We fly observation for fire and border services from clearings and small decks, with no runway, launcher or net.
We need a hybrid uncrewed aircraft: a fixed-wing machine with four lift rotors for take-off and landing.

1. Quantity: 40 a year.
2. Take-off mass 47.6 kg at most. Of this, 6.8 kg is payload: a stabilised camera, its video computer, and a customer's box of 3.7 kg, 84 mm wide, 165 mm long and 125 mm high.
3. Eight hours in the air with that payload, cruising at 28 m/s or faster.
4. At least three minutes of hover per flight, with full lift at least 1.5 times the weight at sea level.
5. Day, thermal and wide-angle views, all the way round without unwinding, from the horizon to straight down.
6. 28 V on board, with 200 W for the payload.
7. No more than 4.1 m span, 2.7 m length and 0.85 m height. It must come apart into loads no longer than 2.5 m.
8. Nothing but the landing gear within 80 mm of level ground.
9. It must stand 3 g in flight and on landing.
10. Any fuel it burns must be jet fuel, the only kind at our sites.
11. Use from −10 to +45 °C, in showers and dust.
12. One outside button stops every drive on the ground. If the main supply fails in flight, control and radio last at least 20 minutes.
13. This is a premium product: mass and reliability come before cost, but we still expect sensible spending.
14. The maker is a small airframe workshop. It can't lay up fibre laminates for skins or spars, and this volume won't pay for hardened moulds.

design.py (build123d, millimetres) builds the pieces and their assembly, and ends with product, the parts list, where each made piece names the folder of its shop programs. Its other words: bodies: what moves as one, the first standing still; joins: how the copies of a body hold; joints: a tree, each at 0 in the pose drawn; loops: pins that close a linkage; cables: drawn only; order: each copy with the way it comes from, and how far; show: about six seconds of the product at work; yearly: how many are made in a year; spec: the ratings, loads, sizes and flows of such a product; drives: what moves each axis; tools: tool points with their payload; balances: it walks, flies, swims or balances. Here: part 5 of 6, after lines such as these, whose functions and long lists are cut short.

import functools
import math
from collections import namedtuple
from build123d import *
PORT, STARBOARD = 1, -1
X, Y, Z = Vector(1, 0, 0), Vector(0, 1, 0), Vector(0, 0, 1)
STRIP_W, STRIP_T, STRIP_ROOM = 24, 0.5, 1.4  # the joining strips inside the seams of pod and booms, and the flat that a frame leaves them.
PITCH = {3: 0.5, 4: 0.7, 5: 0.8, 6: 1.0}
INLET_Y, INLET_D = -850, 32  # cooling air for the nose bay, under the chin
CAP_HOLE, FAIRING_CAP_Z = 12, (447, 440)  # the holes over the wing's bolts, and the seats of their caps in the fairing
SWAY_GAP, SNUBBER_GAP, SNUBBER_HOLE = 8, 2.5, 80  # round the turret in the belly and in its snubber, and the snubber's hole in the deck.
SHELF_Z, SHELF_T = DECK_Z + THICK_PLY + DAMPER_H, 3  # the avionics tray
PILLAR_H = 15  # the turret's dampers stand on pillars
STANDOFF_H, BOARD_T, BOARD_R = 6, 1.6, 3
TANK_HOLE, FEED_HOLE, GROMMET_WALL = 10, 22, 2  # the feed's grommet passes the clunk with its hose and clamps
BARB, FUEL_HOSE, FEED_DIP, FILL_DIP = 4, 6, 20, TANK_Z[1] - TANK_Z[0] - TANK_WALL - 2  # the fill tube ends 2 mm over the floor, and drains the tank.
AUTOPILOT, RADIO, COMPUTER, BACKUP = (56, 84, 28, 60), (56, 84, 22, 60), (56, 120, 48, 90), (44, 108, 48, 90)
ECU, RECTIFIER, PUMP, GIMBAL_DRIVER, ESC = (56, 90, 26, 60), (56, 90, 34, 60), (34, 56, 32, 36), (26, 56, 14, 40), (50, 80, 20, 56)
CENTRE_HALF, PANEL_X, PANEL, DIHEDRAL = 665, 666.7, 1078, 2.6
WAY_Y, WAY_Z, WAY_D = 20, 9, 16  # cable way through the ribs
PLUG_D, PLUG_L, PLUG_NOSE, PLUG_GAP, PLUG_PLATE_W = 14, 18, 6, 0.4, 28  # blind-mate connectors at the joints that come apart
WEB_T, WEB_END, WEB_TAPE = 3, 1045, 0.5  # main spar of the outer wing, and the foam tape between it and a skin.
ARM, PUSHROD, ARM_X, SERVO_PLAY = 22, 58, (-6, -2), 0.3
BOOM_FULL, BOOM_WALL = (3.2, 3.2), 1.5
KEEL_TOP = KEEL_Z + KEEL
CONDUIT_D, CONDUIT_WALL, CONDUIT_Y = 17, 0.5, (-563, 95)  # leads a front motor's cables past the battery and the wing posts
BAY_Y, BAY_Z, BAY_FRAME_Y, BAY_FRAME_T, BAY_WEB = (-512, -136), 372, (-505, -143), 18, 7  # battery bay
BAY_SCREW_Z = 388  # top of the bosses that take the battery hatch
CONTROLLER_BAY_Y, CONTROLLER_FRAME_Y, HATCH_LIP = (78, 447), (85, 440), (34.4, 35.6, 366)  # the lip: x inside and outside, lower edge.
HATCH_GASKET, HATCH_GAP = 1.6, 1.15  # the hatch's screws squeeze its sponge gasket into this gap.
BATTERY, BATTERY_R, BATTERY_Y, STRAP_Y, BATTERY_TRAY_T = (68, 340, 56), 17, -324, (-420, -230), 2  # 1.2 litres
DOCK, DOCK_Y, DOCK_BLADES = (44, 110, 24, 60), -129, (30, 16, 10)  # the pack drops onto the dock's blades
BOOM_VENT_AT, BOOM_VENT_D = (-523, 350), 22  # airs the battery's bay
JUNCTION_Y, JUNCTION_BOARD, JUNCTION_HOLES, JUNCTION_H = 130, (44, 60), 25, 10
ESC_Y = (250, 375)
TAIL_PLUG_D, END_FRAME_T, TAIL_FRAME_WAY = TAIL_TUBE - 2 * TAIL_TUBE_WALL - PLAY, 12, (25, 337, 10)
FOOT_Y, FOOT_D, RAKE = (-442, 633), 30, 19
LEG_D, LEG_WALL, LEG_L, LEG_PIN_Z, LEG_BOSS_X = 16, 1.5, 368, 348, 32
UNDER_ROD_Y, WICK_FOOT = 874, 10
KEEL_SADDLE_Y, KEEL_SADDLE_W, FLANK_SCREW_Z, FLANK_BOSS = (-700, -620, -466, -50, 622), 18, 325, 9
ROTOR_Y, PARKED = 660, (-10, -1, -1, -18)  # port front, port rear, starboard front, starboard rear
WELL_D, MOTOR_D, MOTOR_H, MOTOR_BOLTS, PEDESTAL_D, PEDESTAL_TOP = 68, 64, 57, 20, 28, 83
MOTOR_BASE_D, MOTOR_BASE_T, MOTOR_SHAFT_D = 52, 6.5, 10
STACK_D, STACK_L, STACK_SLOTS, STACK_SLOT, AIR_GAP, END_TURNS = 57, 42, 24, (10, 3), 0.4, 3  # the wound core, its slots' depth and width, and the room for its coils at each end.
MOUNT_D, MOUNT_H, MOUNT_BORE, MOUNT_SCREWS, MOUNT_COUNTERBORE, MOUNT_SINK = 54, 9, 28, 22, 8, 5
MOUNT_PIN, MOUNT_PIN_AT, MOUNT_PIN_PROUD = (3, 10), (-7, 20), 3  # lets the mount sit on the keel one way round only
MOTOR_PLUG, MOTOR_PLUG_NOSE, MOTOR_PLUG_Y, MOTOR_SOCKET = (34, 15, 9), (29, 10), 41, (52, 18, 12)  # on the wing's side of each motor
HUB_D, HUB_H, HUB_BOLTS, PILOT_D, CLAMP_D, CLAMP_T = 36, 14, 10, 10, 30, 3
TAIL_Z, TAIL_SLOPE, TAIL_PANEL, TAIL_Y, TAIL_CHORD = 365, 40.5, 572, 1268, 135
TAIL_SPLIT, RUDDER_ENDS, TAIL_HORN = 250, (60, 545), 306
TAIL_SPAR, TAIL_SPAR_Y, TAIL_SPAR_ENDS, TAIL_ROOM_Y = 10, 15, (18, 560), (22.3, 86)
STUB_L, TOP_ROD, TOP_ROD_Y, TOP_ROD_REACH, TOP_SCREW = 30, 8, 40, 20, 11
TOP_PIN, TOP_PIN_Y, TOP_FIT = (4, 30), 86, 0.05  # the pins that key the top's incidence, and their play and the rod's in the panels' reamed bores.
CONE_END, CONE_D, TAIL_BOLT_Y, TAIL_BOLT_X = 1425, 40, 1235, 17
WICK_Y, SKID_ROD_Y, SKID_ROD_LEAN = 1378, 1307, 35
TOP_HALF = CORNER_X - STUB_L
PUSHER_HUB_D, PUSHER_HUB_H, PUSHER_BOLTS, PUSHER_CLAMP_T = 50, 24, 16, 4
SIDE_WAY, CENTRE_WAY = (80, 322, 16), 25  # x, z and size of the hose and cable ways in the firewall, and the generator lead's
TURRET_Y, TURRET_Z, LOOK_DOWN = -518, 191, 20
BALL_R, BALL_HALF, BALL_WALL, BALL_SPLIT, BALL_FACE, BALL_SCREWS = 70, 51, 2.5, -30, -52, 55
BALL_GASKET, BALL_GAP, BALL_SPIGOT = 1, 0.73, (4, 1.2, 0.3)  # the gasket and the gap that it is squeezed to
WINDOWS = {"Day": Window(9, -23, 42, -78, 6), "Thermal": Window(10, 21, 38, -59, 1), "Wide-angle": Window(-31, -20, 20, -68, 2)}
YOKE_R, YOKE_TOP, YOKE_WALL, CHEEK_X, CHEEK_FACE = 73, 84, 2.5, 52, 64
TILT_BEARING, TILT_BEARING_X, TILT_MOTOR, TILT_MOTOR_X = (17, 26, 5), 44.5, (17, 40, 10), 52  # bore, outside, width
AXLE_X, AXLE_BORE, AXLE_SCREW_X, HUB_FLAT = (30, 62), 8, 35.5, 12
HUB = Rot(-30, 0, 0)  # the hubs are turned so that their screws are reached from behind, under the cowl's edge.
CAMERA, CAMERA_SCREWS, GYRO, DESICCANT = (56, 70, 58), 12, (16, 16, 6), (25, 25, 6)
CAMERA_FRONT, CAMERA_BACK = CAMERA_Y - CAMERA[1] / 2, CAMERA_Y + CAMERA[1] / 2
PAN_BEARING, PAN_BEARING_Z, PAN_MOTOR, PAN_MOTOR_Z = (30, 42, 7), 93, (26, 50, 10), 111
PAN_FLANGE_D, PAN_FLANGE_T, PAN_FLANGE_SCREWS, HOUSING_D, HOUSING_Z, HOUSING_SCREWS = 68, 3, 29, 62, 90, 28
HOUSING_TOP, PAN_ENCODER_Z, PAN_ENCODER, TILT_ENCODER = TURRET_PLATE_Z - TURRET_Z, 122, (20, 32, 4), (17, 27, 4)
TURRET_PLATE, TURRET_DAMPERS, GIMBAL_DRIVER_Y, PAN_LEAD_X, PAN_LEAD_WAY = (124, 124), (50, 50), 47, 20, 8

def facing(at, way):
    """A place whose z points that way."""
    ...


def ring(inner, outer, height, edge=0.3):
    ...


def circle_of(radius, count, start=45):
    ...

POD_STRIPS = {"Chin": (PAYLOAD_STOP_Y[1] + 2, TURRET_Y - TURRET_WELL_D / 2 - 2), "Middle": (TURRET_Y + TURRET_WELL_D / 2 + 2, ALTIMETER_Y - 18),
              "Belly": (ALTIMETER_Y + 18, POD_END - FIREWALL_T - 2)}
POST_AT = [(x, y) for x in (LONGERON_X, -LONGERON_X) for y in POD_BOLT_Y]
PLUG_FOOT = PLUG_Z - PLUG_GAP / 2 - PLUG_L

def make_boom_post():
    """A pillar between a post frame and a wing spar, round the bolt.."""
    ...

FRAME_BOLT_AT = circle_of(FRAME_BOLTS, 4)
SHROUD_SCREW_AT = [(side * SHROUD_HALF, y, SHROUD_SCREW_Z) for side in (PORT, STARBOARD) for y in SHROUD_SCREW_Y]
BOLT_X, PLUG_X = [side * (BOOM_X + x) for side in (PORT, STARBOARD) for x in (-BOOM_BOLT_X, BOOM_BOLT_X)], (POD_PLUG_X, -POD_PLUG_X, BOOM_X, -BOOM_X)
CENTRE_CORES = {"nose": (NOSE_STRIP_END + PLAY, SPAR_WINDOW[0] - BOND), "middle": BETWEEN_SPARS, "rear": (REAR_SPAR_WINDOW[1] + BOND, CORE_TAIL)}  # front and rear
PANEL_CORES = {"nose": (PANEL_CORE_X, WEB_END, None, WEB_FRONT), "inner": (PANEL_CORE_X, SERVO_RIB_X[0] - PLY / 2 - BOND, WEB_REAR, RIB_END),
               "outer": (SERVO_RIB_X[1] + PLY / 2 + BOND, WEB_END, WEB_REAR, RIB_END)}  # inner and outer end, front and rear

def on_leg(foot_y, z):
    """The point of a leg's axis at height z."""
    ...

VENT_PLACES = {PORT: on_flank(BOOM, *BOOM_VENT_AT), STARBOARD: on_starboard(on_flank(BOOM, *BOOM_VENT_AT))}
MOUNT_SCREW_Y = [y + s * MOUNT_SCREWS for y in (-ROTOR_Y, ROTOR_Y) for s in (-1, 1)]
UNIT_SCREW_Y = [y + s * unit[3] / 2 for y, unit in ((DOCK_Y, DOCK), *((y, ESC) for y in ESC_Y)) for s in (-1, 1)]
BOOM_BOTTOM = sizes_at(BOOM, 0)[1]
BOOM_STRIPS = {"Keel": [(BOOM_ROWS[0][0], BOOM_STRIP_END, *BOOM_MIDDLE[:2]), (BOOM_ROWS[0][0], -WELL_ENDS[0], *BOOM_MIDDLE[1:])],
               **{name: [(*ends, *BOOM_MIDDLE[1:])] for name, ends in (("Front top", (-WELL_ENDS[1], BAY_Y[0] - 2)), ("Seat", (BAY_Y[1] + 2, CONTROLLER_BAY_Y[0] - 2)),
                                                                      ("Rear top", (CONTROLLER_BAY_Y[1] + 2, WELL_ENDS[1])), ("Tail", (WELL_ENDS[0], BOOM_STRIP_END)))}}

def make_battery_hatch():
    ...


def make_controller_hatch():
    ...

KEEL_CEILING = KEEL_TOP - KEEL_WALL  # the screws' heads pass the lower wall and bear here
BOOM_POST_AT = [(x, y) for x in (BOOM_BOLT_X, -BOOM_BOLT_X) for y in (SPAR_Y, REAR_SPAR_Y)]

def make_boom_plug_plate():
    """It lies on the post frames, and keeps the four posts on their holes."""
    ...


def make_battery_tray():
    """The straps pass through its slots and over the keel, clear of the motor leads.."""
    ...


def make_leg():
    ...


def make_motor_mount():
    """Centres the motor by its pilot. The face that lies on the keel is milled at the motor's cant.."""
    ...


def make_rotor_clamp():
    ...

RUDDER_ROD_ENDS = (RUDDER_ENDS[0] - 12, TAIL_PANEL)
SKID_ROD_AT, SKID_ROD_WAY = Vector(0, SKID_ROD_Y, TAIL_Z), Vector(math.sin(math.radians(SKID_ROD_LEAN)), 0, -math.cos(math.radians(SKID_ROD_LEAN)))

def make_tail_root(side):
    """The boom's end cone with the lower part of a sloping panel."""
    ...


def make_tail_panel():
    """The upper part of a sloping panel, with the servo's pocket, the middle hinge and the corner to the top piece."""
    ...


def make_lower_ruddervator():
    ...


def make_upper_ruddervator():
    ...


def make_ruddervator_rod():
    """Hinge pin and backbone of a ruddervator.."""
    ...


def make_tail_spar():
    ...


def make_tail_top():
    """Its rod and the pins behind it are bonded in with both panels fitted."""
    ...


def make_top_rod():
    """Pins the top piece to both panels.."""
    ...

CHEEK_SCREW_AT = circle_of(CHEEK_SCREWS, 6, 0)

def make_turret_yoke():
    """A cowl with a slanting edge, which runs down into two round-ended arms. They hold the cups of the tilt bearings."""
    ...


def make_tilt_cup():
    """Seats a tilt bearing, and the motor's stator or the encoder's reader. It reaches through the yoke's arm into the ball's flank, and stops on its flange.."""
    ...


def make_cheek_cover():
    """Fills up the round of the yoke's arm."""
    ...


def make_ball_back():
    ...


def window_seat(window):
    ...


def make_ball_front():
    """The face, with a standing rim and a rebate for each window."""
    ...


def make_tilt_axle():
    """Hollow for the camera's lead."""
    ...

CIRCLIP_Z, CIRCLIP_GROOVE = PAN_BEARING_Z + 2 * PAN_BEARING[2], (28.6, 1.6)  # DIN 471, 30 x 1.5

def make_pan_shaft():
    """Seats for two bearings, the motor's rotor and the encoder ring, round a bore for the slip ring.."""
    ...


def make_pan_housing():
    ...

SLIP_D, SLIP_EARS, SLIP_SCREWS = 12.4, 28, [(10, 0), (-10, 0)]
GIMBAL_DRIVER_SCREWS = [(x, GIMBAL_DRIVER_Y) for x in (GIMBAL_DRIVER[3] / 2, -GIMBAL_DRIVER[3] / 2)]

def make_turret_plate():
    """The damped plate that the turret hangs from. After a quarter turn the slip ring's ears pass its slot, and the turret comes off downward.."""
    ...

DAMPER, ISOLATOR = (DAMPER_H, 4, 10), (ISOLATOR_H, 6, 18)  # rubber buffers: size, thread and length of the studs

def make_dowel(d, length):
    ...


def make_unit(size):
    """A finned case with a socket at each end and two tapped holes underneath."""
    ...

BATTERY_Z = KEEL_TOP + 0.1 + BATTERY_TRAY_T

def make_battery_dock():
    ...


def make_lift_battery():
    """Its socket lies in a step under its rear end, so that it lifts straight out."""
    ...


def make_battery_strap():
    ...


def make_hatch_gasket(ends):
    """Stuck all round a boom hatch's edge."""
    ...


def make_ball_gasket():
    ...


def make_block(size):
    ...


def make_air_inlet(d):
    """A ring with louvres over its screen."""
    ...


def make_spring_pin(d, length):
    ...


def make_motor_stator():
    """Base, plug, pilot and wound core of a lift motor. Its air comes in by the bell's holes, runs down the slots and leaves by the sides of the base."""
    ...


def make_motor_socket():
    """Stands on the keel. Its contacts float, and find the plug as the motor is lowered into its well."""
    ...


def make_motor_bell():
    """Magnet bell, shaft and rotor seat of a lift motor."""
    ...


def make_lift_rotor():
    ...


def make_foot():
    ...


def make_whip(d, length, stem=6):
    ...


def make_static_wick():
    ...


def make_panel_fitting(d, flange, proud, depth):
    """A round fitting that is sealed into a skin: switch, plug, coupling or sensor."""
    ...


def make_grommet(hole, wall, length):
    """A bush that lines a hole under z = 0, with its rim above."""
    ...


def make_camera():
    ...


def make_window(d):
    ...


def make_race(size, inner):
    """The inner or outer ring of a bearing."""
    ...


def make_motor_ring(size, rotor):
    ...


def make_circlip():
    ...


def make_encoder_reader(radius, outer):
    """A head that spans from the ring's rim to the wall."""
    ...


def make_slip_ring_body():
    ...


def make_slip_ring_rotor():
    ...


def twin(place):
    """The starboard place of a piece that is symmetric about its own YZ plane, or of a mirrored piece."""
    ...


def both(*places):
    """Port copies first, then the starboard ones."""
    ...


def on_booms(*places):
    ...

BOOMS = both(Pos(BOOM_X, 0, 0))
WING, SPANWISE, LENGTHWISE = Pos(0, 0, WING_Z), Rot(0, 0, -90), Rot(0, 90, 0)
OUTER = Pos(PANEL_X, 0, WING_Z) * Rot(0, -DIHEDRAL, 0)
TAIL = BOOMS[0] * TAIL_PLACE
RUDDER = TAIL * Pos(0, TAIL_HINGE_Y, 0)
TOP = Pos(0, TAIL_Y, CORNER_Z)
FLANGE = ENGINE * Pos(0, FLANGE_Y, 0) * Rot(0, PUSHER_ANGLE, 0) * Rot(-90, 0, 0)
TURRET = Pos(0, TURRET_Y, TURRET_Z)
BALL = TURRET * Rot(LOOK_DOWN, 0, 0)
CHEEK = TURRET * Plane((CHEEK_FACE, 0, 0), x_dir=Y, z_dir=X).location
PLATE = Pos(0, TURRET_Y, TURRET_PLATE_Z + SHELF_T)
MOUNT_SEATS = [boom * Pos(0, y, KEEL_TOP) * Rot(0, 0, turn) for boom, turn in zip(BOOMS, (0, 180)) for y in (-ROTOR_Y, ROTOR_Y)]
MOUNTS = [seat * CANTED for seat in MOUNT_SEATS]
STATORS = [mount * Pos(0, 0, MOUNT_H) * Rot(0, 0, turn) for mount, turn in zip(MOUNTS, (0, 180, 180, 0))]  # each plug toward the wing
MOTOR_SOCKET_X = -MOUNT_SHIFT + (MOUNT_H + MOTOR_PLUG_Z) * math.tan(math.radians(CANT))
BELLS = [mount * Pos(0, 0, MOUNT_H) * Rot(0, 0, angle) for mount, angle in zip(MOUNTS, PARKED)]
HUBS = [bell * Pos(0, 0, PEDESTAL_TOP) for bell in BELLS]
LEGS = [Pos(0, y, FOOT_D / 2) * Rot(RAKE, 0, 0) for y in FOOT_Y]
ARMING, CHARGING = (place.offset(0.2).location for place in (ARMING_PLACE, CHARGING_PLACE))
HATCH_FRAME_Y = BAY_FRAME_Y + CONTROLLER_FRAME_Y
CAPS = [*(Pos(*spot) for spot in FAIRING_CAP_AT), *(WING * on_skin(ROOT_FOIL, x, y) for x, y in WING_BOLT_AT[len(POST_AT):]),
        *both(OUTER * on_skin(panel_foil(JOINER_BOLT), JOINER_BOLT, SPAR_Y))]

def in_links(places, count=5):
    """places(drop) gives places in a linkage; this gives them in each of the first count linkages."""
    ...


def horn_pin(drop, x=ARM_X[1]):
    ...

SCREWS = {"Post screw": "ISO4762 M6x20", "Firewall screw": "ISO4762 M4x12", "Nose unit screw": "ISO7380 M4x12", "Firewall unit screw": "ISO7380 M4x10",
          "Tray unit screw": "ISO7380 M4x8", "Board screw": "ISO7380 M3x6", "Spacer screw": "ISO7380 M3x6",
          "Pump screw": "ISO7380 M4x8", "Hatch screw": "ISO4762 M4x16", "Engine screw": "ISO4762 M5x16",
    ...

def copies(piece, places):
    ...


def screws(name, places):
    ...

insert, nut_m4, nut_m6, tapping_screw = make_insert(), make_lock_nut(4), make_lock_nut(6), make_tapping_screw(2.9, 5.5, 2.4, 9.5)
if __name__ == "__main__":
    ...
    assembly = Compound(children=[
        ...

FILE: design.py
        *copies(make_boom_plug_plate(), on_booms(Pos(0, WAY_Y, PLUG_FOOT))),  # Boom plug plate
        *copies(make_boom_post(), on_booms(*(Pos(x, y, PLUG_FOOT) for x, y in BOOM_POST_AT))),  # Boom post
        *copies(make_battery_dock(), on_booms(Pos(0, DOCK_Y, KEEL_TOP))),  # Battery dock
        *copies(make_unit(ESC), on_booms(*(Pos(0, y, KEEL_TOP) for y in ESC_Y))),  # Speed controller
        *screws("Controller screw", on_booms(*(facing((0, y, KEEL_CEILING), -Z) for y in UNIT_SCREW_Y))),  # Controller screw
        *copies(make_battery_tray(), on_booms(Pos(0, 0, BATTERY_Z - BATTERY_TRAY_T))),  # Battery tray
        *copies(make_lift_battery(), on_booms(Pos(0, BATTERY_Y, BATTERY_Z))),  # Lift battery
        *copies(make_battery_strap(), on_booms(*(Pos(0, y, 0) for y in STRAP_Y))),  # Battery strap
        *copies(make_battery_hatch(), BOOMS),  # Battery hatch
        *copies(make_controller_hatch(), BOOMS),  # Controller hatch
        *copies(make_hatch_gasket(BAY_Y), BOOMS),  # Battery gasket
        *copies(make_hatch_gasket(CONTROLLER_BAY_Y), BOOMS),  # Controller gasket
        *copies(make_air_inlet(BOOM_VENT_D), on_booms(*(place.offset(0.1).location for place in VENT_PLACES.values()))),  # Boom vent
        *screws("Bay screw", on_booms(*(Pos(0, y, BAY_SCREW_Z + 4) for y in HATCH_FRAME_Y))),  # Bay screw
        *copies(insert, on_booms(*(Pos(0, y, BAY_SCREW_Z) for y in HATCH_FRAME_Y))),  # Bay insert
        *copies(make_panel_fitting(14, 17, 3, 16), on_booms(ARMING)),  # Arming plug
        *copies(make_panel_fitting(14, 17, 1.5, 16), on_booms(CHARGING)),  # Charge socket
        *copies(make_leg(), on_booms(*LEGS)),  # Leg
        *copies(make_foot(), on_booms(*LEGS)),  # Foot
        *screws("Leg pin", both(*(BOOMS[0] * facing(on_leg(y, LEG_PIN_Z) + X * LEG_BOSS_X, X) for y in FOOT_Y))),  # Leg pin
        *copies(nut_m4, both(*(BOOMS[0] * facing(on_leg(y, LEG_PIN_Z) - X * LEG_BOSS_X, -X) for y in FOOT_Y))),  # Leg nut
        *copies(make_static_wick(), [BOOMS[0] * facing((0, UNDER_ROD_Y, BOOM_BOTTOM - 0.1), -Z), *both(BOOMS[0] * Pos(5, WICK_Y, TAIL_Z + CONE_D / 2 + 0.3))]),  # Static wick
        BOOMS[0] * facing(SKID_ROD_AT + SKID_ROD_WAY * 30, SKID_ROD_WAY) * make_whip(7, 48, 8),  # Tail rod-1

        *copies(make_motor_mount(), MOUNTS),  # Motor mount
        *screws("Mount screw", on_booms(*(facing((0, y, KEEL_CEILING), -Z) for y in MOUNT_SCREW_Y))),  # Mount screw
        *copies(make_spring_pin(*MOUNT_PIN), [seat * Pos(*MOUNT_PIN_AT, MOUNT_PIN[1] / 2 - MOUNT_PIN_PROUD) for seat in MOUNT_SEATS]),  # Mount pin
        *copies(make_motor_socket(), both(*(BOOMS[0] * Pos(MOTOR_SOCKET_X, way * (ROTOR_Y - MOTOR_PLUG_Y), KEEL_TOP) for way in (-1, 1)))),  # Motor socket
        *copies(make_motor_stator(), STATORS),  # Lift motor stator
        *screws("Motor screw", [mount * facing((x, y, MOUNT_SINK), -Z) for mount in MOUNTS for x, y in circle_of(MOTOR_BOLTS, 4)]),  # Motor screw
        *copies(make_motor_bell(), BELLS),  # Lift motor bell
        *copies(make_lift_rotor(STARBOARD), [HUBS[0], HUBS[3]]),  # Clockwise rotor
        *copies(make_lift_rotor(PORT), [HUBS[1], HUBS[2]]),  # Anticlockwise rotor
        *copies(make_rotor_clamp(), [hub * Pos(0, 0, HUB_H) for hub in HUBS]),  # Rotor clamp
        *screws("Rotor screw", [hub * Pos(x, y, HUB_H + CLAMP_T) for hub in HUBS for x, y in circle_of(HUB_BOLTS, 4)]),  # Rotor screw

        BOOMS[0] * make_tail_root(PORT),  # Port tail root-1
        BOOMS[1] * make_tail_root(STARBOARD),  # Starboard tail root-1
        TAIL * make_tail_panel(PORT),  # Port tail panel-1
        twin(TAIL) * make_tail_panel(STARBOARD),  # Starboard tail panel-1
        *copies(make_tail_spar(), both(TAIL * facing((-TAIL_SPAR_ENDS[0], TAIL_SPAR_Y, 0), -X))),  # Tail spar
        *copies(make_lower_ruddervator(), both(RUDDER * Pos(-(TAIL_SPLIT + RUDDER_ENDS[0]) / 2, 0, 0))),  # Lower ruddervator
        RUDDER * make_upper_ruddervator(PORT),  # Port upper ruddervator-1
        twin(RUDDER) * make_upper_ruddervator(STARBOARD),  # Starboard upper ruddervator-1
        *copies(make_ruddervator_rod(), both(RUDDER * Plane((-RUDDER_ROD_ENDS[0], 0, 0), x_dir=Y, z_dir=-X).location)),  # Ruddervator rod
        TOP * make_tail_top(),  # Tail top-1
        TOP * Pos(0, TOP_ROD_Y, 0) * make_top_rod(),  # Top rod-1
        *copies(make_dowel(*TOP_PIN), both(TOP * facing((TOP_HALF - TOP_PIN[1] / 2, TOP_PIN_Y, 0), X))),  # Top pin
        *screws("Top screw", both(TOP * Pos(TOP_HALF + TOP_SCREW, TOP_ROD_Y, 6.5))),  # Top screw
        *screws("Tail bolt", both(BOOMS[0] * facing((TAIL_BOLT_X, TAIL_BOLT_Y, TAIL_Z), X))),  # Tail bolt
        *copies(nut_m4, both(BOOMS[0] * facing((-TAIL_BOLT_X, TAIL_BOLT_Y, TAIL_Z), -X))),  # Tail nut

        PLATE * Pos(0, 0, -SHELF_T) * make_turret_plate(),  # Turret plate-1
        PLATE * Pos(0, GIMBAL_DRIVER_Y, 0) * SPANWISE * make_unit(GIMBAL_DRIVER),  # Gimbal driver-1
        *screws("Driver screw", [PLATE * facing((x, y, -SHELF_T), -Z) for x, y in GIMBAL_DRIVER_SCREWS]),  # Driver screw
        *copies(make_grommet(PAN_LEAD_WAY, 1.5, SHELF_T - 0.2), both(PLATE * Pos(PAN_LEAD_X, 0, 0))),  # Turret grommet
        PLATE * make_slip_ring_body(),  # Slip ring body-1
        PLATE * make_slip_ring_rotor(),  # Slip ring rotor-1
        *screws("Slip ring screw", [PLATE * Pos(x, y, 3) for x, y in SLIP_SCREWS]),  # Slip ring screw
        TURRET * make_pan_housing(),  # Pan housing-1
        *screws("Housing screw", [PLATE * Pos(x, y, 0) for x, y in circle_of(HOUSING_SCREWS, 4)]),  # Housing screw
        TURRET * make_pan_shaft(),  # Pan shaft-1
        *copies(make_race(PAN_BEARING, False), [TURRET * Pos(0, 0, PAN_BEARING_Z + k * PAN_BEARING[2]) for k in (0, 1)]),  # Pan bearing outer ring
        *copies(make_race(PAN_BEARING, True), [TURRET * Pos(0, 0, PAN_BEARING_Z + k * PAN_BEARING[2]) for k in (0, 1)]),  # Pan bearing inner ring
        TURRET * Pos(0, 0, CIRCLIP_Z + 0.05) * make_circlip(),  # Pan circlip-1
        TURRET * Pos(0, 0, PAN_MOTOR_Z) * make_motor_ring(PAN_MOTOR, False),  # Pan stator-1
        TURRET * Pos(0, 0, PAN_MOTOR_Z) * make_motor_ring(PAN_MOTOR, True),  # Pan rotor-1
        TURRET * Pos(0, 0, PAN_ENCODER_Z) * ring(*PAN_ENCODER),  # Pan encoder ring-1
        TURRET * Pos(0, 0, HOUSING_TOP - 7) * make_encoder_reader(16.5, 24),  # Pan encoder reader-1
        TURRET * make_turret_yoke(),  # Turret yoke-1
        *copies(insert, [TURRET * Pos(x, y, YOKE_TOP) for x, y in circle_of(PAN_FLANGE_SCREWS, 4)] + both(*(CHEEK * Pos(x, y, 0) for x, y in CHEEK_SCREW_AT))),  # Yoke insert
        *screws("Pan flange screw", [TURRET * Pos(x, y, YOKE_TOP + PAN_FLANGE_T) for x, y in circle_of(PAN_FLANGE_SCREWS, 4)]),  # Pan flange screw
        *copies(make_cheek_cover(), both(CHEEK)),  # Cheek cover
        *screws("Cheek screw", both(*(CHEEK * Pos(x, y, 2) for x, y in CHEEK_SCREW_AT))),  # Cheek screw
        *copies(make_tilt_cup(), both(TURRET * LENGTHWISE)),  # Tilt cup
        *copies(make_race(TILT_BEARING, False), both(TURRET * facing((TILT_BEARING_X, 0, 0), X))),  # Tilt bearing outer ring
        *copies(make_race(TILT_BEARING, True), both(TURRET * facing((TILT_BEARING_X, 0, 0), X))),  # Tilt bearing inner ring
        TURRET * facing((TILT_MOTOR_X, 0, 0), X) * make_motor_ring(TILT_MOTOR, False),  # Tilt stator-1
        TURRET * facing((TILT_MOTOR_X, 0, 0), X) * make_motor_ring(TILT_MOTOR, True),  # Tilt rotor-1
        TURRET * facing((-TILT_MOTOR_X, 0, 0), -X) * ring(*TILT_ENCODER),  # Tilt encoder ring-1
        TURRET * Plane((-TILT_MOTOR_X, 0, 0), x_dir=Y, z_dir=-X).location * make_encoder_reader(14, 20),  # Tilt encoder reader-1
        *copies(make_tilt_axle(), both(BALL * HUB * LENGTHWISE)),  # Tilt axle
        *screws("Axle screw", both(BALL * HUB * facing((AXLE_SCREW_X, HUB_FLAT, 0), Y))),  # Axle screw
        BALL * facing((-AXLE_X[1], 0, 0), -X) * make_grommet(AXLE_BORE, 1, 20),  # Axle bush-1
        BALL * make_ball_back(),  # Ball back-1
        BALL * make_ball_front(),  # Ball front-1
        BALL * make_ball_gasket(),  # Ball gasket-1
        *copies(insert, [BALL * facing((0, BALL_SPLIT, z), -Y) for z in (BALL_SCREWS, -BALL_SCREWS)]),  # Ball insert
        *screws("Ball screw", [BALL * facing((0, BALL_SPLIT - 4, z), -Y) for z in (BALL_SCREWS, -BALL_SCREWS)]),  # Ball screw
        BALL * make_camera(),  # Camera-1
        BALL * Pos(0, 0, CAMERA[2] / 2) * make_block(GYRO),  # Rate gyro-1
        BALL * facing((0, 0, -CAMERA[2] / 2), -Z) * make_block(DESICCANT),  # Desiccant-1
        *screws("Camera screw", [BALL * facing((0, CAMERA_BACK + 5, z), Y) for z in (CAMERA_SCREWS, -CAMERA_SCREWS)]),  # Camera screw
        BALL * facing(window_seat(WINDOWS["Day"]), -Y) * make_window(WINDOWS["Day"].d),  # Day window-1
        BALL * facing(window_seat(WINDOWS["Thermal"]), -Y) * make_window(WINDOWS["Thermal"].d),  # Thermal window-1
        BALL * facing(window_seat(WINDOWS["Wide-angle"]), -Y) * make_window(WINDOWS["Wide-angle"].d),  # Wide-angle window-1
    ])


# ---------------------------------------------------------------- Pieces

GREY, PALE, DARK = "#8f999e paint", "#aab1b3 paint", "#23262b plastic"
SIDES = ("Port", "Starboard")
# All aluminium is anodised; only tapped holes and close seats are masked. Where it is bonded, the layer is left unsealed and takes a corrosion-inhibiting epoxy primer,
#   and stainless screws go in with jointing compound.
MADE = [
    ("PC-ABS", GREY, ["Pod port half", "Pod starboard half", "Nose hatch", "Boom port half", "Boom starboard half",
                      *(f"{side} {skin} skin" for side in SIDES for skin in ("upper", "lower"))]),
    ("PA12", GREY, ["Wing fairing", "Wing saddle", "Rear cover", "Belly blister", "Battery hatch", "Controller hatch", "Lower ruddervator", "Tail top", "Hinge bracket",
                    *(f"{side} {piece}" for side in SIDES for piece in ("trailing edge", "winglet", "inner aileron", "outer aileron", "wing servo cover",
                                                                       "tail servo cover", "tail root", "tail panel", "upper ruddervator"))]),
    ("PA12", PALE, ["Turret yoke", "Cheek cover", "Ball back", "Ball front"]),
    ("PA12", "grey plastic", ["Front hoop", "Rear hoop", "Nose block", "Servo bridge", "Front bay frame", "Rear bay frame", "Leg frame", "Keel saddle", "End frame", "Payload stop",
                              "Hatch bridge", "Hatch boss", "Front controller frame", "Rear controller frame", "Seat arch"]),
    ("foam", "white plastic", [*(f"Centre {name} core" for name in CENTRE_CORES), *(f"{side} {name} core" for side in SIDES for name in PANEL_CORES)]),
    ("plywood", "birch", ["Nose frame", "Front tank wall", "Rear tank wall", "Tank ring", "Deck", "End rib", "Root rib", "Inner servo rib",
                          "Outer servo rib", "Closing spar", "Tail frame", "Battery tray", "Payload shelf", "Pod plug plate", "Wing plug plate", "Boom plug plate"]),
    ("aluminium 6061-T6", GREY, ["Centre upper skin", "Centre lower skin"]),
    ("aluminium 6063-T6", GREY, ["Nose strip", "Edge strip"]),
    ("aluminium 6061-T6", "anodised aluminium", ["Avionics tray", "Turret plate", "Torque tube", "Tail tube", "Tail spar", "Top rod", "Rear spar sleeve", "Wing fitting", "Post frame", "Centre rib",
                                                 "Pod post", "Boom post", "Motor mount", "Wing joiner", "Pan housing", "Pan shaft", "Tilt axle", "Tilt cup", "Rotor clamp", "Pusher clamp"]),
    ("aluminium 6061-T6", "black anodised aluminium", ["Firewall", "Engine frame"]),
    ("aluminium 7075-T6", "anodised aluminium", ["Longeron", "Main spar", "Rear spar", "Outer spar", "Joiner socket", "Port keel", "Starboard keel", "Ruddervator rod"]),
    ("aluminium 7075-T6", "#7d8280 paint", ["Leg"]),
    ("aluminium 5052-H32", "anodised aluminium", ["Pump shelf", "Throttle bracket"]),
    ("aluminium 5052-H32", "black anodised aluminium", ["Cooling shroud"]),
    ("HDPE", "white plastic", ["Fuel tank"]),
    ("FR4", "green", ["Power board", "Junction board"]),
]


def thread(d, start, way, length, male=False):
    return {"male": male, "d": d, "pitch": PITCH[d], "from": list(start), "to": list(Vector(start) + way * length)}


def bought(name, grams, finish, material, threads=None, **more):
    return {"bought": name, "grams": grams, "finish": finish, "material": material, **({"threads": threads} if threads else {}), **more}


def cased(name, grams, size, finish="black anodised aluminium"):
    return bought(name, grams, finish, "aluminium", [thread(4, (0, y, 0), Z, 8) for y in (size[3] / 2, -size[3] / 2)])

def buffer(name, size, d, stud, grams):
    return bought(f"{name} {size} x {size} M{d}, two studs {stud} mm", grams, "black rubber", "steel plates bonded to rubber",
                  [thread(d, (0, 0, 0), -Z, stud, True), thread(d, (0, 0, size), Z, stud, True)])


ENGINE_NAME = "two-stroke heavy-fuel engine 3 kW at 5500 rpm, injected, with 28 V 500 W generator, throttle body and silencer"
MOTOR_NAME = f"brushless outrunner motor {MOTOR_D} mm, stator {STACK_D} x {STACK_L}, 180 KV, 52 V, 7 kW peak, with a fan in its bell, a rotor position sensor and a sealed plug"
SERVO_NAME = "sealed metal-gear wing servo 15 mm, 7.4 V, 2.4 N m, with position sensor and arm"
SLIP_RING_NAME = "capsule slip ring 12.4 mm with two ears, 18 ways, 2 A each"
PAN_MOTOR_NAME, TILT_MOTOR_NAME = "frameless torque motor 50 x 10, bore 26, 24 V, 0.25 N m", "frameless torque motor 40 x 10, bore 17, 24 V, 0.12 N m"
PAN_ENCODER_NAME, TILT_ENCODER_NAME = "magnetic encoder ring and reader 32, bore 20, absolute", "magnetic encoder ring and reader 27, bore 17, absolute"
ARM_THREAD = [thread(3, (0, ARM, ARM_X[1]), -Z, ARM_X[1] - ARM_X[0])]
BOUGHT = {
    "Engine": bought(ENGINE_NAME, 5745, "#2b2d30 paint", "aluminium",
                     [*(thread(5, (x, 0, z), Y, 12) for x, z in FRAME_BOLT_AT), *(thread(4, (x, y, z), (X * -x).normalized(), 10) for x, y, z in SHROUD_SCREW_AT)]),
    "Crankshaft": bought(ENGINE_NAME, 490, "steel", "steel", [thread(5, (x, y, 0), -Z, 13.8) for x, y in circle_of(PUSHER_BOLTS, 4)]),
    "Throttle lever": bought(ENGINE_NAME, 15, "steel", "steel", ARM_THREAD),
    "Pusher propeller": bought("carbon pusher propeller 500 x 540 mm, two wide blades", 250, "#3a3d44 plastic", "carbon fibre"),
    "Engine isolator": buffer("rubber buffer mount", *ISOLATOR, 23),
    "Damper": buffer("silicone gel mount, 5 N/mm,", *DAMPER, 8),  # the tray rides at 23 Hz and the turret at 24, far under the engine's 92
    "Turret damper": buffer("silicone gel mount, 12 N/mm,", *DAMPER, 8),  # the turret sways 3 mm a g at the skin, and 1.3 mm in the cruise
    "Turret snubber": bought(f"EPDM grommet for an {SNUBBER_HOLE} mm hole", 13, "black rubber", "rubber EPDM"),
    "Lift motor stator": bought(MOTOR_NAME, 630, "copper", "steel and copper", [thread(4, (x, y, 0), Z, MOTOR_BASE_T) for x, y in circle_of(MOTOR_BOLTS, 4)]),
    "Lift motor bell": bought(MOTOR_NAME, 330, "#4b4e52 paint", "steel", [thread(3, (x, y, PEDESTAL_TOP), -Z, 11) for x, y in circle_of(HUB_BOLTS, 4)]),
    "Motor socket": bought("sealed blind-mate power socket, 3 x 120 A (180 A for 10 s) and 5 signal ways, floating", 20, "black plastic", "PA6"),
    "Conduit": bought(f"thin-walled PA12 tube {CONDUIT_D} x {CONDUIT_WALL}, {CONDUIT_Y[1] - CONDUIT_Y[0]} long", 17, "white plastic", "PA12"),
    "Clockwise rotor": bought("carbon lift propeller 24 x 10 in, clockwise, for 250 N and 8500 rpm", 95, DARK, "carbon fibre"),
    "Anticlockwise rotor": bought("carbon lift propeller 24 x 10 in, anticlockwise, for 250 N and 8500 rpm", 95, DARK, "carbon fibre"),
    "Speed controller": cased("brushless speed controller 14S 60 V 180 A, sealed, which parks its rotor at a taught angle", 185, ESC),
    "Lift battery": bought("lithium polymer pack 14S 51.8 V 7.5 Ah, 45 C, with protection, thermistor and blind-mate blade socket", 2450, "#2f4f8f plastic", "lithium polymer"),
    "Battery dock": cased("sealed battery dock 75 V 300 A, IP67, with plugged flying leads, gasketed blind-mate blades, 250 A slow fuse, 56 W step-up balancing charger,"
                          " and solid-state switch with arming and run inputs, and a hold over CAN that sets only while the run input is live and that 1 kHz there clears", 155, DOCK),
    **{f"{name} strap": bought(f"hook-and-loop strap 20 x {length}", grams, "black", "fabric", flexible=True) for name, length, grams in (("Battery", 350, 6), ("Payload", 500, 9))},
    "Second payload": bought("customer's mission payload 28 V, up to 175 W", 3700, "black anodised aluminium", "aluminium", prop=True),
    "Arming plug": bought("sealed arming plug with socket, 60 V 5 A", 14, "#6f777b plastic", "PA6"),
    "Charge socket": bought("sealed charge socket 60 V 10 A with cap", 12, "#6f777b plastic", "PA6"),
    "Servo": bought(SERVO_NAME, 40, "black anodised aluminium", "aluminium"),
    "Servo arm": bought(SERVO_NAME, 5, "aluminium", "steel", ARM_THREAD),
    "Servo screw": {"bought": "TAPPING 2.2x6.5"},
    "Flank screw": {"bought": "TAPPING 2.9x9.5", "finish": "stainless steel"},
    "Hinge pin": bought("spring pin ISO 8752 1.5 x 10, stainless", 0.1, "stainless steel", "stainless spring steel 301"),
    "Mount pin": bought("spring pin ISO 8752 3 x 10, stainless", 0.4, "stainless steel", "stainless spring steel 301"),
    "Pushrod": bought("pushrod with two rod ends, bore 4, 58 mm between centres", 6, "stainless steel", "stainless steel"),
    **{name: bought("shoulder screw 4 x 4, M3, hardened and nickel-plated", 1.5, "nickel", "alloy steel 42CrMo4", [thread(3, (0, 0, 0), -Z, 4, True)]) for name in ("Arm pin", "Horn pin")},
    "Autopilot": cased("autopilot 5 V 6 W with a 28 V reserve input, and inertial, magnetic, pitot, static and navigation sensors", 220, AUTOPILOT),
    "Radio": cased("data and video link radio 28 V 20 W, with Ethernet and CAN ports", 260, RADIO),
    "Payload computer": cased("payload video processor 28 V 25 W, with fan, Ethernet ports and a switched outlet that senses its plug", 550, COMPUTER),
    "Backup battery": cased("lithium polymer backup battery 6S 22 V 3 Ah in a hard case, with fuse, protection, thermistor and 28 V 1 A balancing charger", 520, BACKUP, "#2f4f8f plastic"),
    "Engine controller": cased("engine control unit 28 V 15 W with ignition, injector, pump and servo outputs", 240, ECU),
    "Generator regulator": cased("generator rectifier and regulator 28 V 500 W", 330, RECTIFIER),
    "Fuel pump": cased("fuel pump 12 V 8 W with filter and pressure regulator", 160, PUMP, "aluminium"),
    "Gimbal driver": cased("two-axis gimbal driver 28 V 3 A with a 12 V outlet", 40, GIMBAL_DRIVER),
    "Rate gyro": bought("three-axis rate gyro module 12 V 0.3 W", 4, "black plastic", "PA6"),
    "Feed fitting": bought("tank bung 18 mm with an elbow, and a 4 mm barb and ear clamp at each end", 12, "anodised aluminium", "aluminium"),
    "Fill fitting": bought(f"tank elbow with a {FILL_DIP} mm dip tube, 4 mm barb and ear clamp", 8, "anodised aluminium", "aluminium"),
    "Fuel clunk": bought("weighted fuel pick-up 9 x 30 with sintered filter, 4 mm barb and ear clamp", 11, "brass", "brass"),
    "Tank band": bought("self-adhesive NBR foam tape 12 x 4, 560 long", 3, "black rubber", "foam"),
    "Tank pad": bought("self-adhesive NBR foam pad 80 x 20 x 6", 1, "black rubber", "foam"),
    **{f"{side} {name} seal": bought(f"self-adhesive EPDM sponge strip 14 x 1.5, {length} long", grams, "black rubber", "rubber EPDM")
       for side in SIDES for name, length, grams in (("nose", 280, 3), ("hatch", 475, 6), ("cover", 170, 2))},
    **{f"{name} gasket": bought(f"self-adhesive EPDM sponge strip {width} x {thickness}, {length} long", 1, "black rubber", "rubber EPDM")
       for name, width, thickness, length in (("Battery", BOOM_WALL, HATCH_GASKET, 940), ("Controller", BOOM_WALL, HATCH_GASKET, 930), ("Ball", BALL_WALL, BALL_GASKET, 380))},
    **{f"{name} strip": bought(f"glass-fibre tape {STRIP_W} x {STRIP_T} in epoxy, {length} long", round(0.022 * length), "#c9cfb4 plastic", "glass fibre", flexible=True)
       for name, length in (("Chin", 210), ("Middle", 160), ("Belly", 600), ("Keel", 2240), ("Front top", 90), ("Seat", 210), ("Rear top", 150), ("Tail", 490))},
    **{f"{name} spar tape": bought(f"double-sided acrylic foam tape {WEB_T} x {WEB_TAPE}, 1040 long", 1, "grey plastic", "foam", flexible=True) for name in ("Upper", "Lower")},
    "Bolt cap": bought(f"EPDM blanking cap for a {CAP_HOLE} mm hole", 0.3, "#8f999e plastic", "rubber EPDM"),
    "Desiccant": bought("silica gel sachet 25 x 25 x 6", 3, "white plastic", "fabric"),
    **{name: bought(f"louvred air vent {d} mm with water-repellent screen", grams, "#6f777b plastic", "PA6") for name, d, grams in (("Air inlet", INLET_D, 4), ("Boom vent", BOOM_VENT_D, 2))},
    "Tank fitting": bought("tank elbow, 4 mm barb and ear clamp", 4, "anodised aluminium", "aluminium"),
    **{f"{name} grommet": bought(f"FKM tank grommet, bore {hole - 2 * GROMMET_WALL}, for a {hole} mm hole in a 3 mm wall", grams, "black rubber", "rubber FKM")
       for name, hole, grams in (("Tank", TANK_HOLE, 1.4), ("Feed", FEED_HOLE, 3))},
    "Tank vent": bought("flush tank vent 8 mm with flame screen", 3, "aluminium", "aluminium"),
    "Fuel coupling": bought("dry-break fuel coupling 12 mm", 15, "aluminium", "aluminium"),
    **{f"{name} switch": bought(f"sealed latching push switch {d} mm, two {poles}, 28 V {amps} A", grams, "stainless steel", "stainless steel")
       for name, d, poles, amps, grams in (("Stop", 12, "changeover poles", 10, 12), ("Master", 16, "poles", 10, 18))},
    "Ground socket": bought("sealed ground power socket 16 mm, 2 ways, 28 V 20 A, keyed, with cap", 16, "#6f777b plastic", "PA6"),
    "Airspeed probe": bought("pitot probe 8 mm with a hose nipple", 12, "#3a3d44 paint", "aluminium"),
    "Static port": bought("flush static port 16 mm with a hose nipple", 1.5, GREY, "aluminium"),
    "Laser altimeter": bought("laser altimeter 5 V 1 W", 35, "#4b4e52 plastic", "PC"),
    "Navigation antenna": bought("satellite navigation antenna, dome 44 mm", 45, "#e6e3d3 plastic", "PC"),
    "Stub antenna": bought("stub antenna, L band", 12, "#5d6468 plastic", "PC"),
    "Puck antenna": bought("satellite navigation antenna, puck 40 mm", 25, "#e6e3d3 plastic", "PC"),
    "Belly mast": bought("mast antenna with ground plane, S and C band", 130, PALE, "aluminium", [thread(6, (0, 0, 0), Z, 12, True)]),
    "Static wick": bought("static discharge wick 5 x 40", 2, "#5d6468 plastic", "PA6"),
    "Tail rod": bought("static discharge wick 7 x 56", 4, DARK, "PA6"),
    **{f"{name} {half}": bought(f"keyed blind-mate connector {d:.0f} mm, IP67, {half}, 7 ways, 10 A", grams, "black plastic", "PA6")
       for name, d, grams in (("Wing", PLUG_D, 6), ("Panel", PLUG_D, 6), ("Tail", TAIL_PLUG_D, 9)) for half in ("plug", "socket")},
    **{f"{name} grommet": bought(f"FKM cable grommet for a {hole} mm hole", grams, "black rubber", "rubber FKM")
       for name, hole, grams in (("Side", SIDE_WAY[2], 0.5), ("Centre", CENTRE_WAY, 1.7), ("Rib", WAY_D, 0.5), ("Turret", PAN_LEAD_WAY, 0.2))},
    "Axle bush": bought("flanged cable bush 8 x 6 x 20", 0.5, "white plastic", "PA6"),
    "Wing dowel": {"bought": "ISO2338 8x20"},
    "Top pin": {"bought": "ISO2338 4x30", "finish": "stainless steel"},
    "Foot": bought("rubber ball foot 30 mm for 16 mm tube", 14, "black rubber", "rubber"),
    "Standoff": bought("male-female hexagon standoff M3 x 6 + 4, aluminium", 0.5, "anodised aluminium", "aluminium", [thread(3, (0, 0, 0), -Z, 4, True), thread(3, (0, 0, STANDOFF_H), -Z, 5)]),
    "Turret pillar": bought(f"male-female hexagon standoff M4 x {PILLAR_H} + {DAMPER[2]}, aluminium", 3.5, "anodised aluminium", "aluminium",
                            [thread(4, (0, 0, 0), -Z, DAMPER[2], True), thread(4, (0, 0, PILLAR_H), -Z, DAMPER[2] + 2)]),
    "Spacer": bought("aluminium spacer M3 x 10, tapped through", 0.6, "anodised aluminium", "aluminium", [thread(3, (0, 0, 0), Z, JUNCTION_H)]),
    "Shelf stud": bought("adhesive-bonded stud M4 x 16 on a 14 mm base", 2.8, "stainless steel", "stainless steel", [thread(4, (0, 0, 0), Z, 16, True)]),
    "Camera": bought("day, thermal and wide-angle camera block 12 V 8 W, 10 x zoom", 520, "black plastic", "aluminium", [thread(3, (0, CAMERA_BACK, z), -Y, 7) for z in (CAMERA_SCREWS, -CAMERA_SCREWS)]),
    "Day window": bought("coated glass window 42 x 2", 7, "clear", "glass"),
    "Thermal window": bought("germanium window 38 x 2", 12, "#5c5e6b plastic", "glass"),
    "Wide-angle window": bought("coated glass window 20 x 2", 1.6, "clear", "glass"),
    "Slip ring body": bought(SLIP_RING_NAME, 10, "black plastic", "PC"),
    "Slip ring rotor": bought(SLIP_RING_NAME, 3, "black plastic", "PC"),
    "Pan stator": bought(PAN_MOTOR_NAME, 62, "copper", "steel and copper"),
    "Pan rotor": bought(PAN_MOTOR_NAME, 20, "steel", "steel"),
    "Tilt stator": bought(TILT_MOTOR_NAME, 44, "copper", "steel and copper"),
    "Tilt rotor": bought(TILT_MOTOR_NAME, 13, "steel", "steel"),
    "Pan encoder ring": bought(PAN_ENCODER_NAME, 14, "steel", "steel"),
    "Pan encoder reader": bought(PAN_ENCODER_NAME, 2, "black plastic", "PA6"),
    "Tilt encoder ring": bought(TILT_ENCODER_NAME, 10, "steel", "steel"),
    "Tilt encoder reader": bought(TILT_ENCODER_NAME, 2, "black plastic", "PA6"),
    **{f"Pan bearing {race} ring": {"bought": "thin section bearing 30 x 42 x 7, radial, 2.9 kN", "grams": 12, "finish": "ground steel", "material": "bearing steel"} for race in ("outer", "inner")},
    **{f"Tilt bearing {race} ring": {"bought": "BEARING 6803"} for race in ("outer", "inner")},
    "Pan circlip": bought("shaft circlip DIN 471 30 x 1.5", 3, "blackened steel", "spring steel", flexible=True),
    **{f"{name} insert": {"bought": "INSERT M3x4"} for name in ("Cover", "Horn", "Bay", "Latch", "Yoke", "Ball")},
    **{f"{name} nut": {"bought": "ISO10511 M4"} for name in ("Shelf", "Leg", "Tail", "Damper")},
    "Deck nut": {"bought": "ISO4032 M4"},
    **{f"{name} nut": {"bought": "ISO7040 M6"} for name in ("Isolator", "Engine", "Mast")},
    **{name: {"bought": standard, "finish": "stainless steel"} for name, standard in SCREWS.items()},
}


def some(piece, count=1, group=0):
    """The names of a piece's copies: the first count of them, or the next such group."""
    return [f"{piece}-{group * count + k + 1}" for k in range(count)]


def one(piece, index=0):
    return f"{piece}-{index + 1}"


def joined(how, piece, others):
    return [[piece, other, how] for other in others]


# ---------------------------------------------------------------- Joins

POD_FRAMES = ["Nose frame-1", "Front tank wall-1", *some("Tank ring", 2), "Rear tank wall-1"]
CENTRE_RIBS, CENTRE_SKINS = some("Centre rib", 4) + some("End rib", 2), ["Centre upper skin-1", "Centre lower skin-1"]
POD_STRIP_COPIES = [f"{name} strip-1" for name in POD_STRIPS]
SEALS = {side: [f"{side} {name} seal-1" for name in ("nose", "hatch", "cover")] for side in SIDES}
TANK_GROMMETS = ["Feed grommet-1", *some("Tank grommet", 2)]
CAPPED = [*["Wing fairing-1"] * len(POST_AT), *CENTRE_SKINS[:1] * 2 * len(BOLT_X), *(f"{side} upper skin-1" for side in SIDES)]
YOKE_INSERTS, WINDOW_COPIES = some("Yoke insert", 4 + 2 * len(CHEEK_SCREW_AT)), [f"{name} window-1" for name in WINDOWS]
OUTER_RIBS = ("Root rib", "Inner servo rib", "Outer servo rib")
ROTOR_COPIES = ["Clockwise rotor-1", "Anticlockwise rotor-1", "Anticlockwise rotor-2", "Clockwise rotor-2"]
HORNS = [f"{side} {piece}-1" for piece in ("inner aileron", "upper ruddervator") for side in SIDES]
# Screws and plain nuts that bite in metal go in with thread locker, which is not listed
# The joining strips are laid up in the port half of pod or boom and cured there, 12 mm proud; the starboard half is bonded over that lap. The seams of the outer wing's skins are
#   bonded over the cores. Frames, ribs and fittings are bonded in jigs that set their stations, and the flank screws' holes are drilled through at that time.
JOINS = [
    *(join for half in ("Pod port half-1", "Pod starboard half-1") for join in joined("glue", half, [*POD_FRAMES, "Firewall-1", "Nose block-1", "Payload stop-1", "Laser altimeter-1", "Hatch bridge-1", "Air inlet-1",
                                                                                                    *POD_STRIP_COPIES, "Belly blister-1"])),
    *(join for k, side in enumerate(SIDES) for join in joined("glue", f"Pod {side.lower()} half-1", [*SEALS[side], one("Static port", k)])),
    ["Hatch bridge-1", "Latch insert-1", "press"], *joined("glue", "Camera-1", ["Rate gyro-1", "Desiccant-1"]), ["Ball back-1", "Ball gasket-1", "glue"],
    *([frame, foam, "glue"] for frame, foam in zip(POD_FRAMES[1:], ["Tank pad-1", *some("Tank band", 2), "Tank pad-2"])),
    *(join for longeron in some("Longeron", 2) for join in joined("glue", longeron, [*POD_FRAMES, "Pod plug plate-1"])),
    *joined("glue", "Deck-1", [*POD_FRAMES[:2], "Turret snubber-1"]), *joined("glue", "Pod port half-1", ["Stop switch-1", "Fuel coupling-1"]), ["Nose block-1", "Airspeed probe-1", "glue"],
    *joined("glue", "Payload shelf-1", ["Nose frame-1", "Payload stop-1"]), *joined("glue", "Rear tank wall-1", some("Shelf stud", 2)),
    *joined("glue", "Pod starboard half-1", ["Tank vent-1", "Master switch-1", "Ground socket-1"]),
    *joined("tie", "Payload shelf-1", some("Payload strap", 2)), *joined("snap", "Fuel tank-1", TANK_GROMMETS),
    *([grommet, fitting, "press"] for grommet, fitting in zip(TANK_GROMMETS, ["Feed fitting-1", "Tank fitting-1", "Fill fitting-1"])),
    *([skin, cap, "snap"] for skin, cap in zip(CAPPED, some("Bolt cap", len(CAPS)))),
    *(join for k in range(4) for join in joined("glue", one("Wing plug plate", k), ["Main spar-1", "Rear spar-1", one("Wing socket", k)])),
    *joined("glue", "Pod plug plate-1", some("Wing plug", 2)),
    *joined("glue", "Nose hatch-1", ["Front hoop-1", "Rear hoop-1", "Hatch boss-1"]), ["Front hoop-1", "Navigation antenna-1", "glue"], ["Rear hoop-1", "Stub antenna-1", "glue"],
    *joined("glue", "Wing fairing-1", ["Centre upper skin-1", "Puck antenna-1"]), ["Wing saddle-1", "Centre lower skin-1", "glue"],
    *(join for name, spars in zip(CENTRE_CORES, (["Main spar-1"], ["Main spar-1", "Rear spar-1"], ["Rear spar-1"])) for core in some(f"Centre {name} core", 2)
      for join in joined("glue", core, [*spars, *CENTRE_SKINS])),
    *(join for piece in ("Main spar-1", "Rear spar-1", "Nose strip-1", *CENTRE_SKINS) for join in joined("glue", piece, CENTRE_RIBS)),
    *(join for skin in CENTRE_SKINS for join in joined("glue", skin, ["Nose strip-1", "Edge strip-1"])),
    *(join for k in range(4) for join in ([one("Leg", k), one("Foot", k), "glue"], [HORNS[k], one("Horn insert", k), "press"], [one("Motor mount", k), one("Mount pin", k), "press"])),
    ["Boom port half-1", "Static wick-1", "glue"], ["Port tail root-1", "Tail rod-1", "glue"], *joined("glue", "Tail top-1", ["Top rod-1", *some("Top pin", 2)]),
    *joined("press", "Turret yoke-1", YOKE_INSERTS), *joined("press", "Ball back-1", some("Ball insert", 2)),
    *joined("glue", "Turret yoke-1", some("Tilt cup", 2)), *joined("glue", "Tilt cup-1", ["Tilt bearing outer ring-1", "Tilt stator-1"]),
    *joined("glue", "Tilt cup-2", ["Tilt bearing outer ring-2", "Tilt encoder reader-1"]),
    *joined("glue", "Ball front-1", WINDOW_COPIES), ["Turret plate-1", "Pan encoder reader-1", "glue"],
    *joined("glue", "Pan housing-1", [*some("Pan bearing outer ring", 2), "Pan stator-1"]),
    *joined("press", "Pan shaft-1", some("Pan bearing inner ring", 2)), *joined("glue", "Pan shaft-1", ["Pan rotor-1", "Pan encoder ring-1", "Slip ring rotor-1"]),
    ["Pan shaft-1", "Pan circlip-1", "snap"],
    *([one("Tilt axle", k), one("Tilt bearing inner ring", k), "press"] for k in range(2)), ["Tilt axle-1", "Tilt rotor-1", "glue"],
    *joined("glue", "Tilt axle-2", ["Tilt encoder ring-1", "Axle bush-1"]), *joined("glue", "Turret plate-1", some("Turret grommet", 2)),
    *joined("glue", "Firewall-1", [*some("Side grommet", 2), "Centre grommet-1"]),
    *([one("Centre rib", k), one("Rib grommet", k), "glue"] for k in range(4)),
    *joined("glue", "Main spar-1", some("Wing fitting", 2)), *joined("glue", "Rear spar-1", some("Wing fitting", 2) + some("Rear spar sleeve", 4)),
]
for k, side in enumerate(SIDES):
    ribs, skins = [one(rib_name, k) for rib_name in OUTER_RIBS], [f"{side} upper skin-1", f"{side} lower skin-1"]
    on_keel = [*(one(f"{end} {bay} frame", k) for bay in ("bay", "controller") for end in ("Front", "Rear")), *some("Leg frame", 2, k), *some("Tail frame", 2, k)]
    halves, saddles = [one("Boom port half", k), one("Boom starboard half", k)], [some("Keel saddle", len(KEEL_SADDLE_Y), 2 * k + n) for n in range(2)]
    tapes = [one(f"{name} spar tape", k) for name in ("Upper", "Lower")]
    JOINS += [
        *(join for piece in (one("Outer spar", k), one("Closing spar", k), *skins) for join in joined("glue", piece, ribs)),
        *(join for skin, tape in zip(skins, tapes) for join in joined("glue", skin, [tape, one("Closing spar", k), f"{side} trailing edge-1", f"{side} winglet-1"])),
        *joined("glue", one("Outer spar", k), tapes),
        *(join for name in PANEL_CORES for join in joined("glue", f"{side} {name} core-1", [*skins, one("Outer spar", k), one("Joiner socket" if name == "nose" else "Closing spar", k)])),
        *joined("glue", one("Joiner socket", k), [ribs[0], one("Outer spar", k)]), *joined("glue", one("Servo bridge", k), ribs[1:]),
        *joined("glue", ribs[0], [one("Wing dowel", k), one("Panel plug", k)]), [one("End rib", k), one("Panel socket", k), "glue"],
        *joined("glue", one("Closing spar", k), [one("Hinge bracket", k), f"{side} trailing edge-1"]),
        *(join for pin, half in zip(some("Hinge pin", 2, k), (HORNS[k], f"{side} outer aileron-1")) for join in joined("press", pin, [one("Torque tube", k), half])),
        *joined("press", one("Servo bridge", k), some("Cover insert", 2, k)), *joined("press", f"{side} tail panel-1", some("Cover insert", 2, k + 2)),
        *joined("glue", f"{side} keel-1", [*on_keel, *saddles[0], *saddles[1], *some("Post frame", 2, k), one("Battery tray", k), *some("Motor socket", 2, k)]),
        *(join for conduit in some("Conduit", 2, k) for join in joined("glue", conduit, [*on_keel[:3], *some("Post frame", 2, k)])),
        *(join for half, vent, its_saddles in zip(halves, some("Boom vent", 2, k), saddles)
          for join in joined("glue", half, [*on_keel, *its_saddles, one("End frame", k), one("Seat arch", k), vent, *(one(f"{name} strip", k) for name in BOOM_STRIPS)])),
        *([one(f"{bay} hatch", k), one(f"{bay} gasket", k), "glue"] for bay in ("Battery", "Controller")),
        *joined("glue", one("Tail tube", k), [*some("Tail frame", 2, k), one("End frame", k), one("Tail socket", k)]),
        *joined("glue", one("Boom plug plate", k), [*some("Post frame", 2, k), *some("Boom post", 4, k), one("Wing plug", k + 2)]),
        *joined("glue", halves[1], [one("Arming plug", k), one("Charge socket", k)]),
        *([frame, insert_name, "press"] for frame, insert_name in zip(on_keel, some("Bay insert", 4, k))),
        *(join for band in some("Battery strap", 2, k) for join in joined("tie", band, [one("Lift battery", k), one("Battery tray", k)])),
        *joined("glue", f"{side} tail root-1", [one("Tail spar", k), f"{side} tail panel-1", one("Static wick", k + 1), one("Tail plug", k)]),
        [f"{side} tail panel-1", one("Tail spar", k), "glue"],
        *(join for pin, half in zip(some("Hinge pin", 2, k + 2), (one("Lower ruddervator", k), HORNS[k + 2])) for join in joined("press", pin, [one("Ruddervator rod", k), half])),
    ]


# ---------------------------------------------------------------- Axes

def at(place, x=0, y=0, z=0):
    return list((place * Pos(x, y, z)).position)


def way_of(place, way):
    return list((place * Pos(way)).position - place.position)


def hinge(name, on, place, way, limits=None):
    return {"name": name, "type": "hinge", "on": on, "moves": name, "at": at(place), "axis": way_of(place, way), **({"range": limits} if limits else {})}


ROTORS = ["port front rotor", "port rear rotor", "starboard front rotor", "starboard rear rotor"]
CONTROLS = ["port aileron", "starboard aileron", "port ruddervator", "starboard ruddervator", "throttle"]
TRAVELS = [20, 20, 25, 25, 40]
BODIES = {
    "frame": [],
    **{name: [one("Lift motor bell", k), ROTOR_COPIES[k], one("Rotor clamp", k), *some("Rotor screw", 4, k)] for k, name in enumerate(ROTORS)},
    "pusher": ["Crankshaft-1", "Pusher propeller-1", "Pusher clamp-1", *some("Pusher screw", 4)],
    **{CONTROLS[k]: [HORNS[k], f"{side} outer aileron-1", one("Torque tube", k), *some("Hinge pin", 2, k), one("Horn insert", k), one("Horn pin", k)] for k, side in enumerate(SIDES)},
    **{CONTROLS[k + 2]: [HORNS[k + 2], one("Lower ruddervator", k), one("Ruddervator rod", k), *some("Hinge pin", 2, k + 2), one("Horn insert", k + 2), one("Horn pin", k + 2)] for k in range(2)},
    "throttle": ["Throttle lever-1", "Horn pin-5"],
    **{f"{name} servo": [one("Servo arm", k), one("Arm pin", k)] for k, name in enumerate(CONTROLS)},
    **{f"{name} pushrod": [one("Pushrod", k)] for k, name in enumerate(CONTROLS)},
    "pan": ["Turret yoke-1", "Pan shaft-1", "Pan circlip-1", "Pan rotor-1", "Pan encoder ring-1", "Slip ring rotor-1", "Tilt stator-1", "Tilt encoder reader-1",
            *(name for piece in ("Pan bearing inner ring", "Tilt cup", "Tilt bearing outer ring", "Cheek cover") for name in some(piece, 2)),
            *YOKE_INSERTS, *some("Pan flange screw", 4), *some("Cheek screw", 2 * len(CHEEK_SCREW_AT))],
    "tilt": ["Ball back-1", "Ball front-1", "Ball gasket-1", "Camera-1", "Rate gyro-1", "Desiccant-1", *WINDOW_COPIES, "Tilt rotor-1", "Tilt encoder ring-1", "Axle bush-1",
             *(name for piece in ("Tilt axle", "Axle screw", "Tilt bearing inner ring", "Ball insert", "Ball screw", "Camera screw") for name in some(piece, 2))],
}
JOINTS = [*(hinge(name, "frame", bell, Z) for name, bell in zip(ROTORS, BELLS)), hinge("pusher", "frame", FLANGE, Z),
          hinge("pan", "frame", TURRET * Pos(0, 0, PAN_BEARING_Z + PAN_BEARING[2]), Z), hinge("tilt", "pan", TURRET, X, [-20 - LOOK_DOWN, 90 - LOOK_DOWN])]
# A lift rotor gives its 117 N of hover on 4.6 N m at most, and 208 N or more at its motor's limit of torque or speed: the four lift 1.8 times the take-off weight.
# At 5500 rpm and 31 m/s the pusher gives 72 N on the engine's whole 5.2 N m. With 300 W drawn from the generator it gives 64 N against 49 N of drag, a climb of 1 m/s,
#   and with the generator's full 500 W still 58 N.
DRIVES = [*({"joint": name, "by": [one("Lift motor stator", k), one("Lift motor bell", k)], "rated": 5.5, "peak": 8.5, "speed": 48000} for k, name in enumerate(ROTORS)),
          {"joint": "pusher", "by": ["Engine-1", "Crankshaft-1"], "rated": 5.2, "peak": 5.2, "speed": 33000},
          {"joint": "pan", "by": ["Pan stator-1", "Pan rotor-1"], "rated": 0.25, "peak": 0.7, "speed": 120},
          {"joint": "tilt", "by": ["Tilt stator-1", "Tilt rotor-1"], "rated": 0.12, "peak": 0.35, "speed": 120}]
LOOPS = []
for k, (name, travel, axis, pin, far_pin, far_axis) in enumerate(zip(
        CONTROLS, TRAVELS, in_links(lambda drop: [Location()]), in_links(lambda drop: [Pos(0, 0, ARM)]),
        in_links(lambda drop: [horn_pin(drop, 0)]), in_links(lambda drop: [Pos(0, 0, -ARM) * horn_pin(drop, 0)]))):
    JOINTS += [hinge(f"{name} servo", "frame", axis, X, [-travel, travel]), hinge(f"{name} pushrod", f"{name} servo", pin, X), hinge(name, "frame", far_axis, Z)]
    JOINTS[-1]["axis"] = way_of(axis, X)
    LOOPS.append({"between": [f"{name} pushrod", name], "at": at(far_pin), "axis": way_of(axis, X)})
    DRIVES.append({"joint": f"{name} servo", "by": [one("Servo", k), one("Servo arm", k)], "rated": 2, "peak": 2.4, "speed": 400})


# ---------------------------------------------------------------- Order of assembly

def put(names, way=None, travel=60):
    names = [names] if isinstance(names, str) else names
    return {"put": names, **({"from": list(way), "travel": travel} if way is not None else {})}


def group(name, steps, way=None, travel=60):
    """Built aside, then put in as one."""
    return [{"group": name, "steps": steps}, put("@" + name, way, travel)]


def linkage_steps(k, axis):
    """A servo with its pushrod; axis is the way that its arm faces."""
    return [put([one("Servo", k), one("Servo arm", k)]), put(one("Pushrod", k), axis, 20), put(one("Arm pin", k), axis, 20)]


def servo_steps(k, cover, axis, up):
    """A servo is screwed to its cover, lowered into the skin and pinned to the horn."""
    return [*group(f"{CONTROLS[k]} drive", [put(cover), *group(f"{CONTROLS[k]} servo", linkage_steps(k, axis), -up, 70), put(some("Servo screw", 2, k), axis, 8)], up, 60),
            put(some("Cover screw", 2, k), up, 20), put(one("Horn pin", k), axis, 20)]


def side_ways(place, k):
    """The outboard and upward ways of a port place, or of its twin."""
    place = twin(place) if k else place
    return Vector(way_of(place, X)) * (-1 if k else 1), Vector(way_of(place, Z))


def centre_rib_steps(k, out):
    """A fitting and two ribs slide on from the main spar's end. The grommets' rims face away from the cores."""
    travel = CENTRE_HALF - 50
    return [put(one("Wing fitting", k), out, travel),
            *(step for n, rim in ((2 * k, -out), (2 * k + 1, out)) for step in group(f"centre rib {n + 1}", [put(one("Centre rib", n)), put(one("Rib grommet", n), rim, 10)], out, travel))]


def outer_wing_steps(k, side):
    """Everything is bonded before the aileron goes in; its tube is then pushed in dry from the tip, and pinned."""
    out, up = side_ways(OUTER, k)
    return [put(one("Outer spar", k)), put(one("Joiner socket", k), -Y), put(one("Root rib", k), -out, 30), put(f"{side} nose core-1", -Y),
            put(f"{side} inner core-1", Y), put(one("Inner servo rib", k), Y),
            *group(f"{side} bridge", [put(one("Servo bridge", k)), put(some("Cover insert", 2, k), up, 10)], out, 30),
            put(one("Outer servo rib", k), out, 30), put(f"{side} outer core-1", Y), put(one("Closing spar", k), Y), put(one("Hinge bracket", k), Y),
            put([one("Wing dowel", k), one("Panel plug", k)], -out, 30), put(f"{side} trailing edge-1", Y),
            put(f"{side} winglet-1", out), put(one("Lower spar tape", k), -up, 20), put(one("Upper spar tape", k), up, 20),
            put(f"{side} lower skin-1", -up), put(f"{side} upper skin-1", (3 * up - Y).normalized()),
            *group(f"{side} horn half", [put(HORNS[k]), put(one("Horn insert", k), out, 10)], Y, 80), put(f"{side} outer aileron-1", Y, 80),
            put(one("Torque tube", k), out, 830), put(some("Hinge pin", 2, k), -up, 20),
            *servo_steps(k, f"{side} wing servo cover-1", out, up),
            put(one("Wing joiner", k), -out, 220), put(one("Joiner bolt", k), up, 40)]


def lift_unit_steps(k):
    """A motor goes into its well on its mount, and its plug finds the socket on the keel."""
    down = way_of(MOUNTS[k], -Z)
    return group(f"{ROTORS[k]} motor", [put([one("Lift motor stator", k), one("Lift motor bell", k)]), put(one("Motor mount", k), down, 20), put(some("Motor screw", 4, k), down, 25),
                                        put(one("Mount pin", k), -Z, 15)], Z, 100)


def rotor_steps(k):
    up = way_of(MOUNTS[k], Z)
    return [put(ROTOR_COPIES[k], up, 20), put(one("Rotor clamp", k), up, 20), put(some("Rotor screw", 4, k), up, 40)]
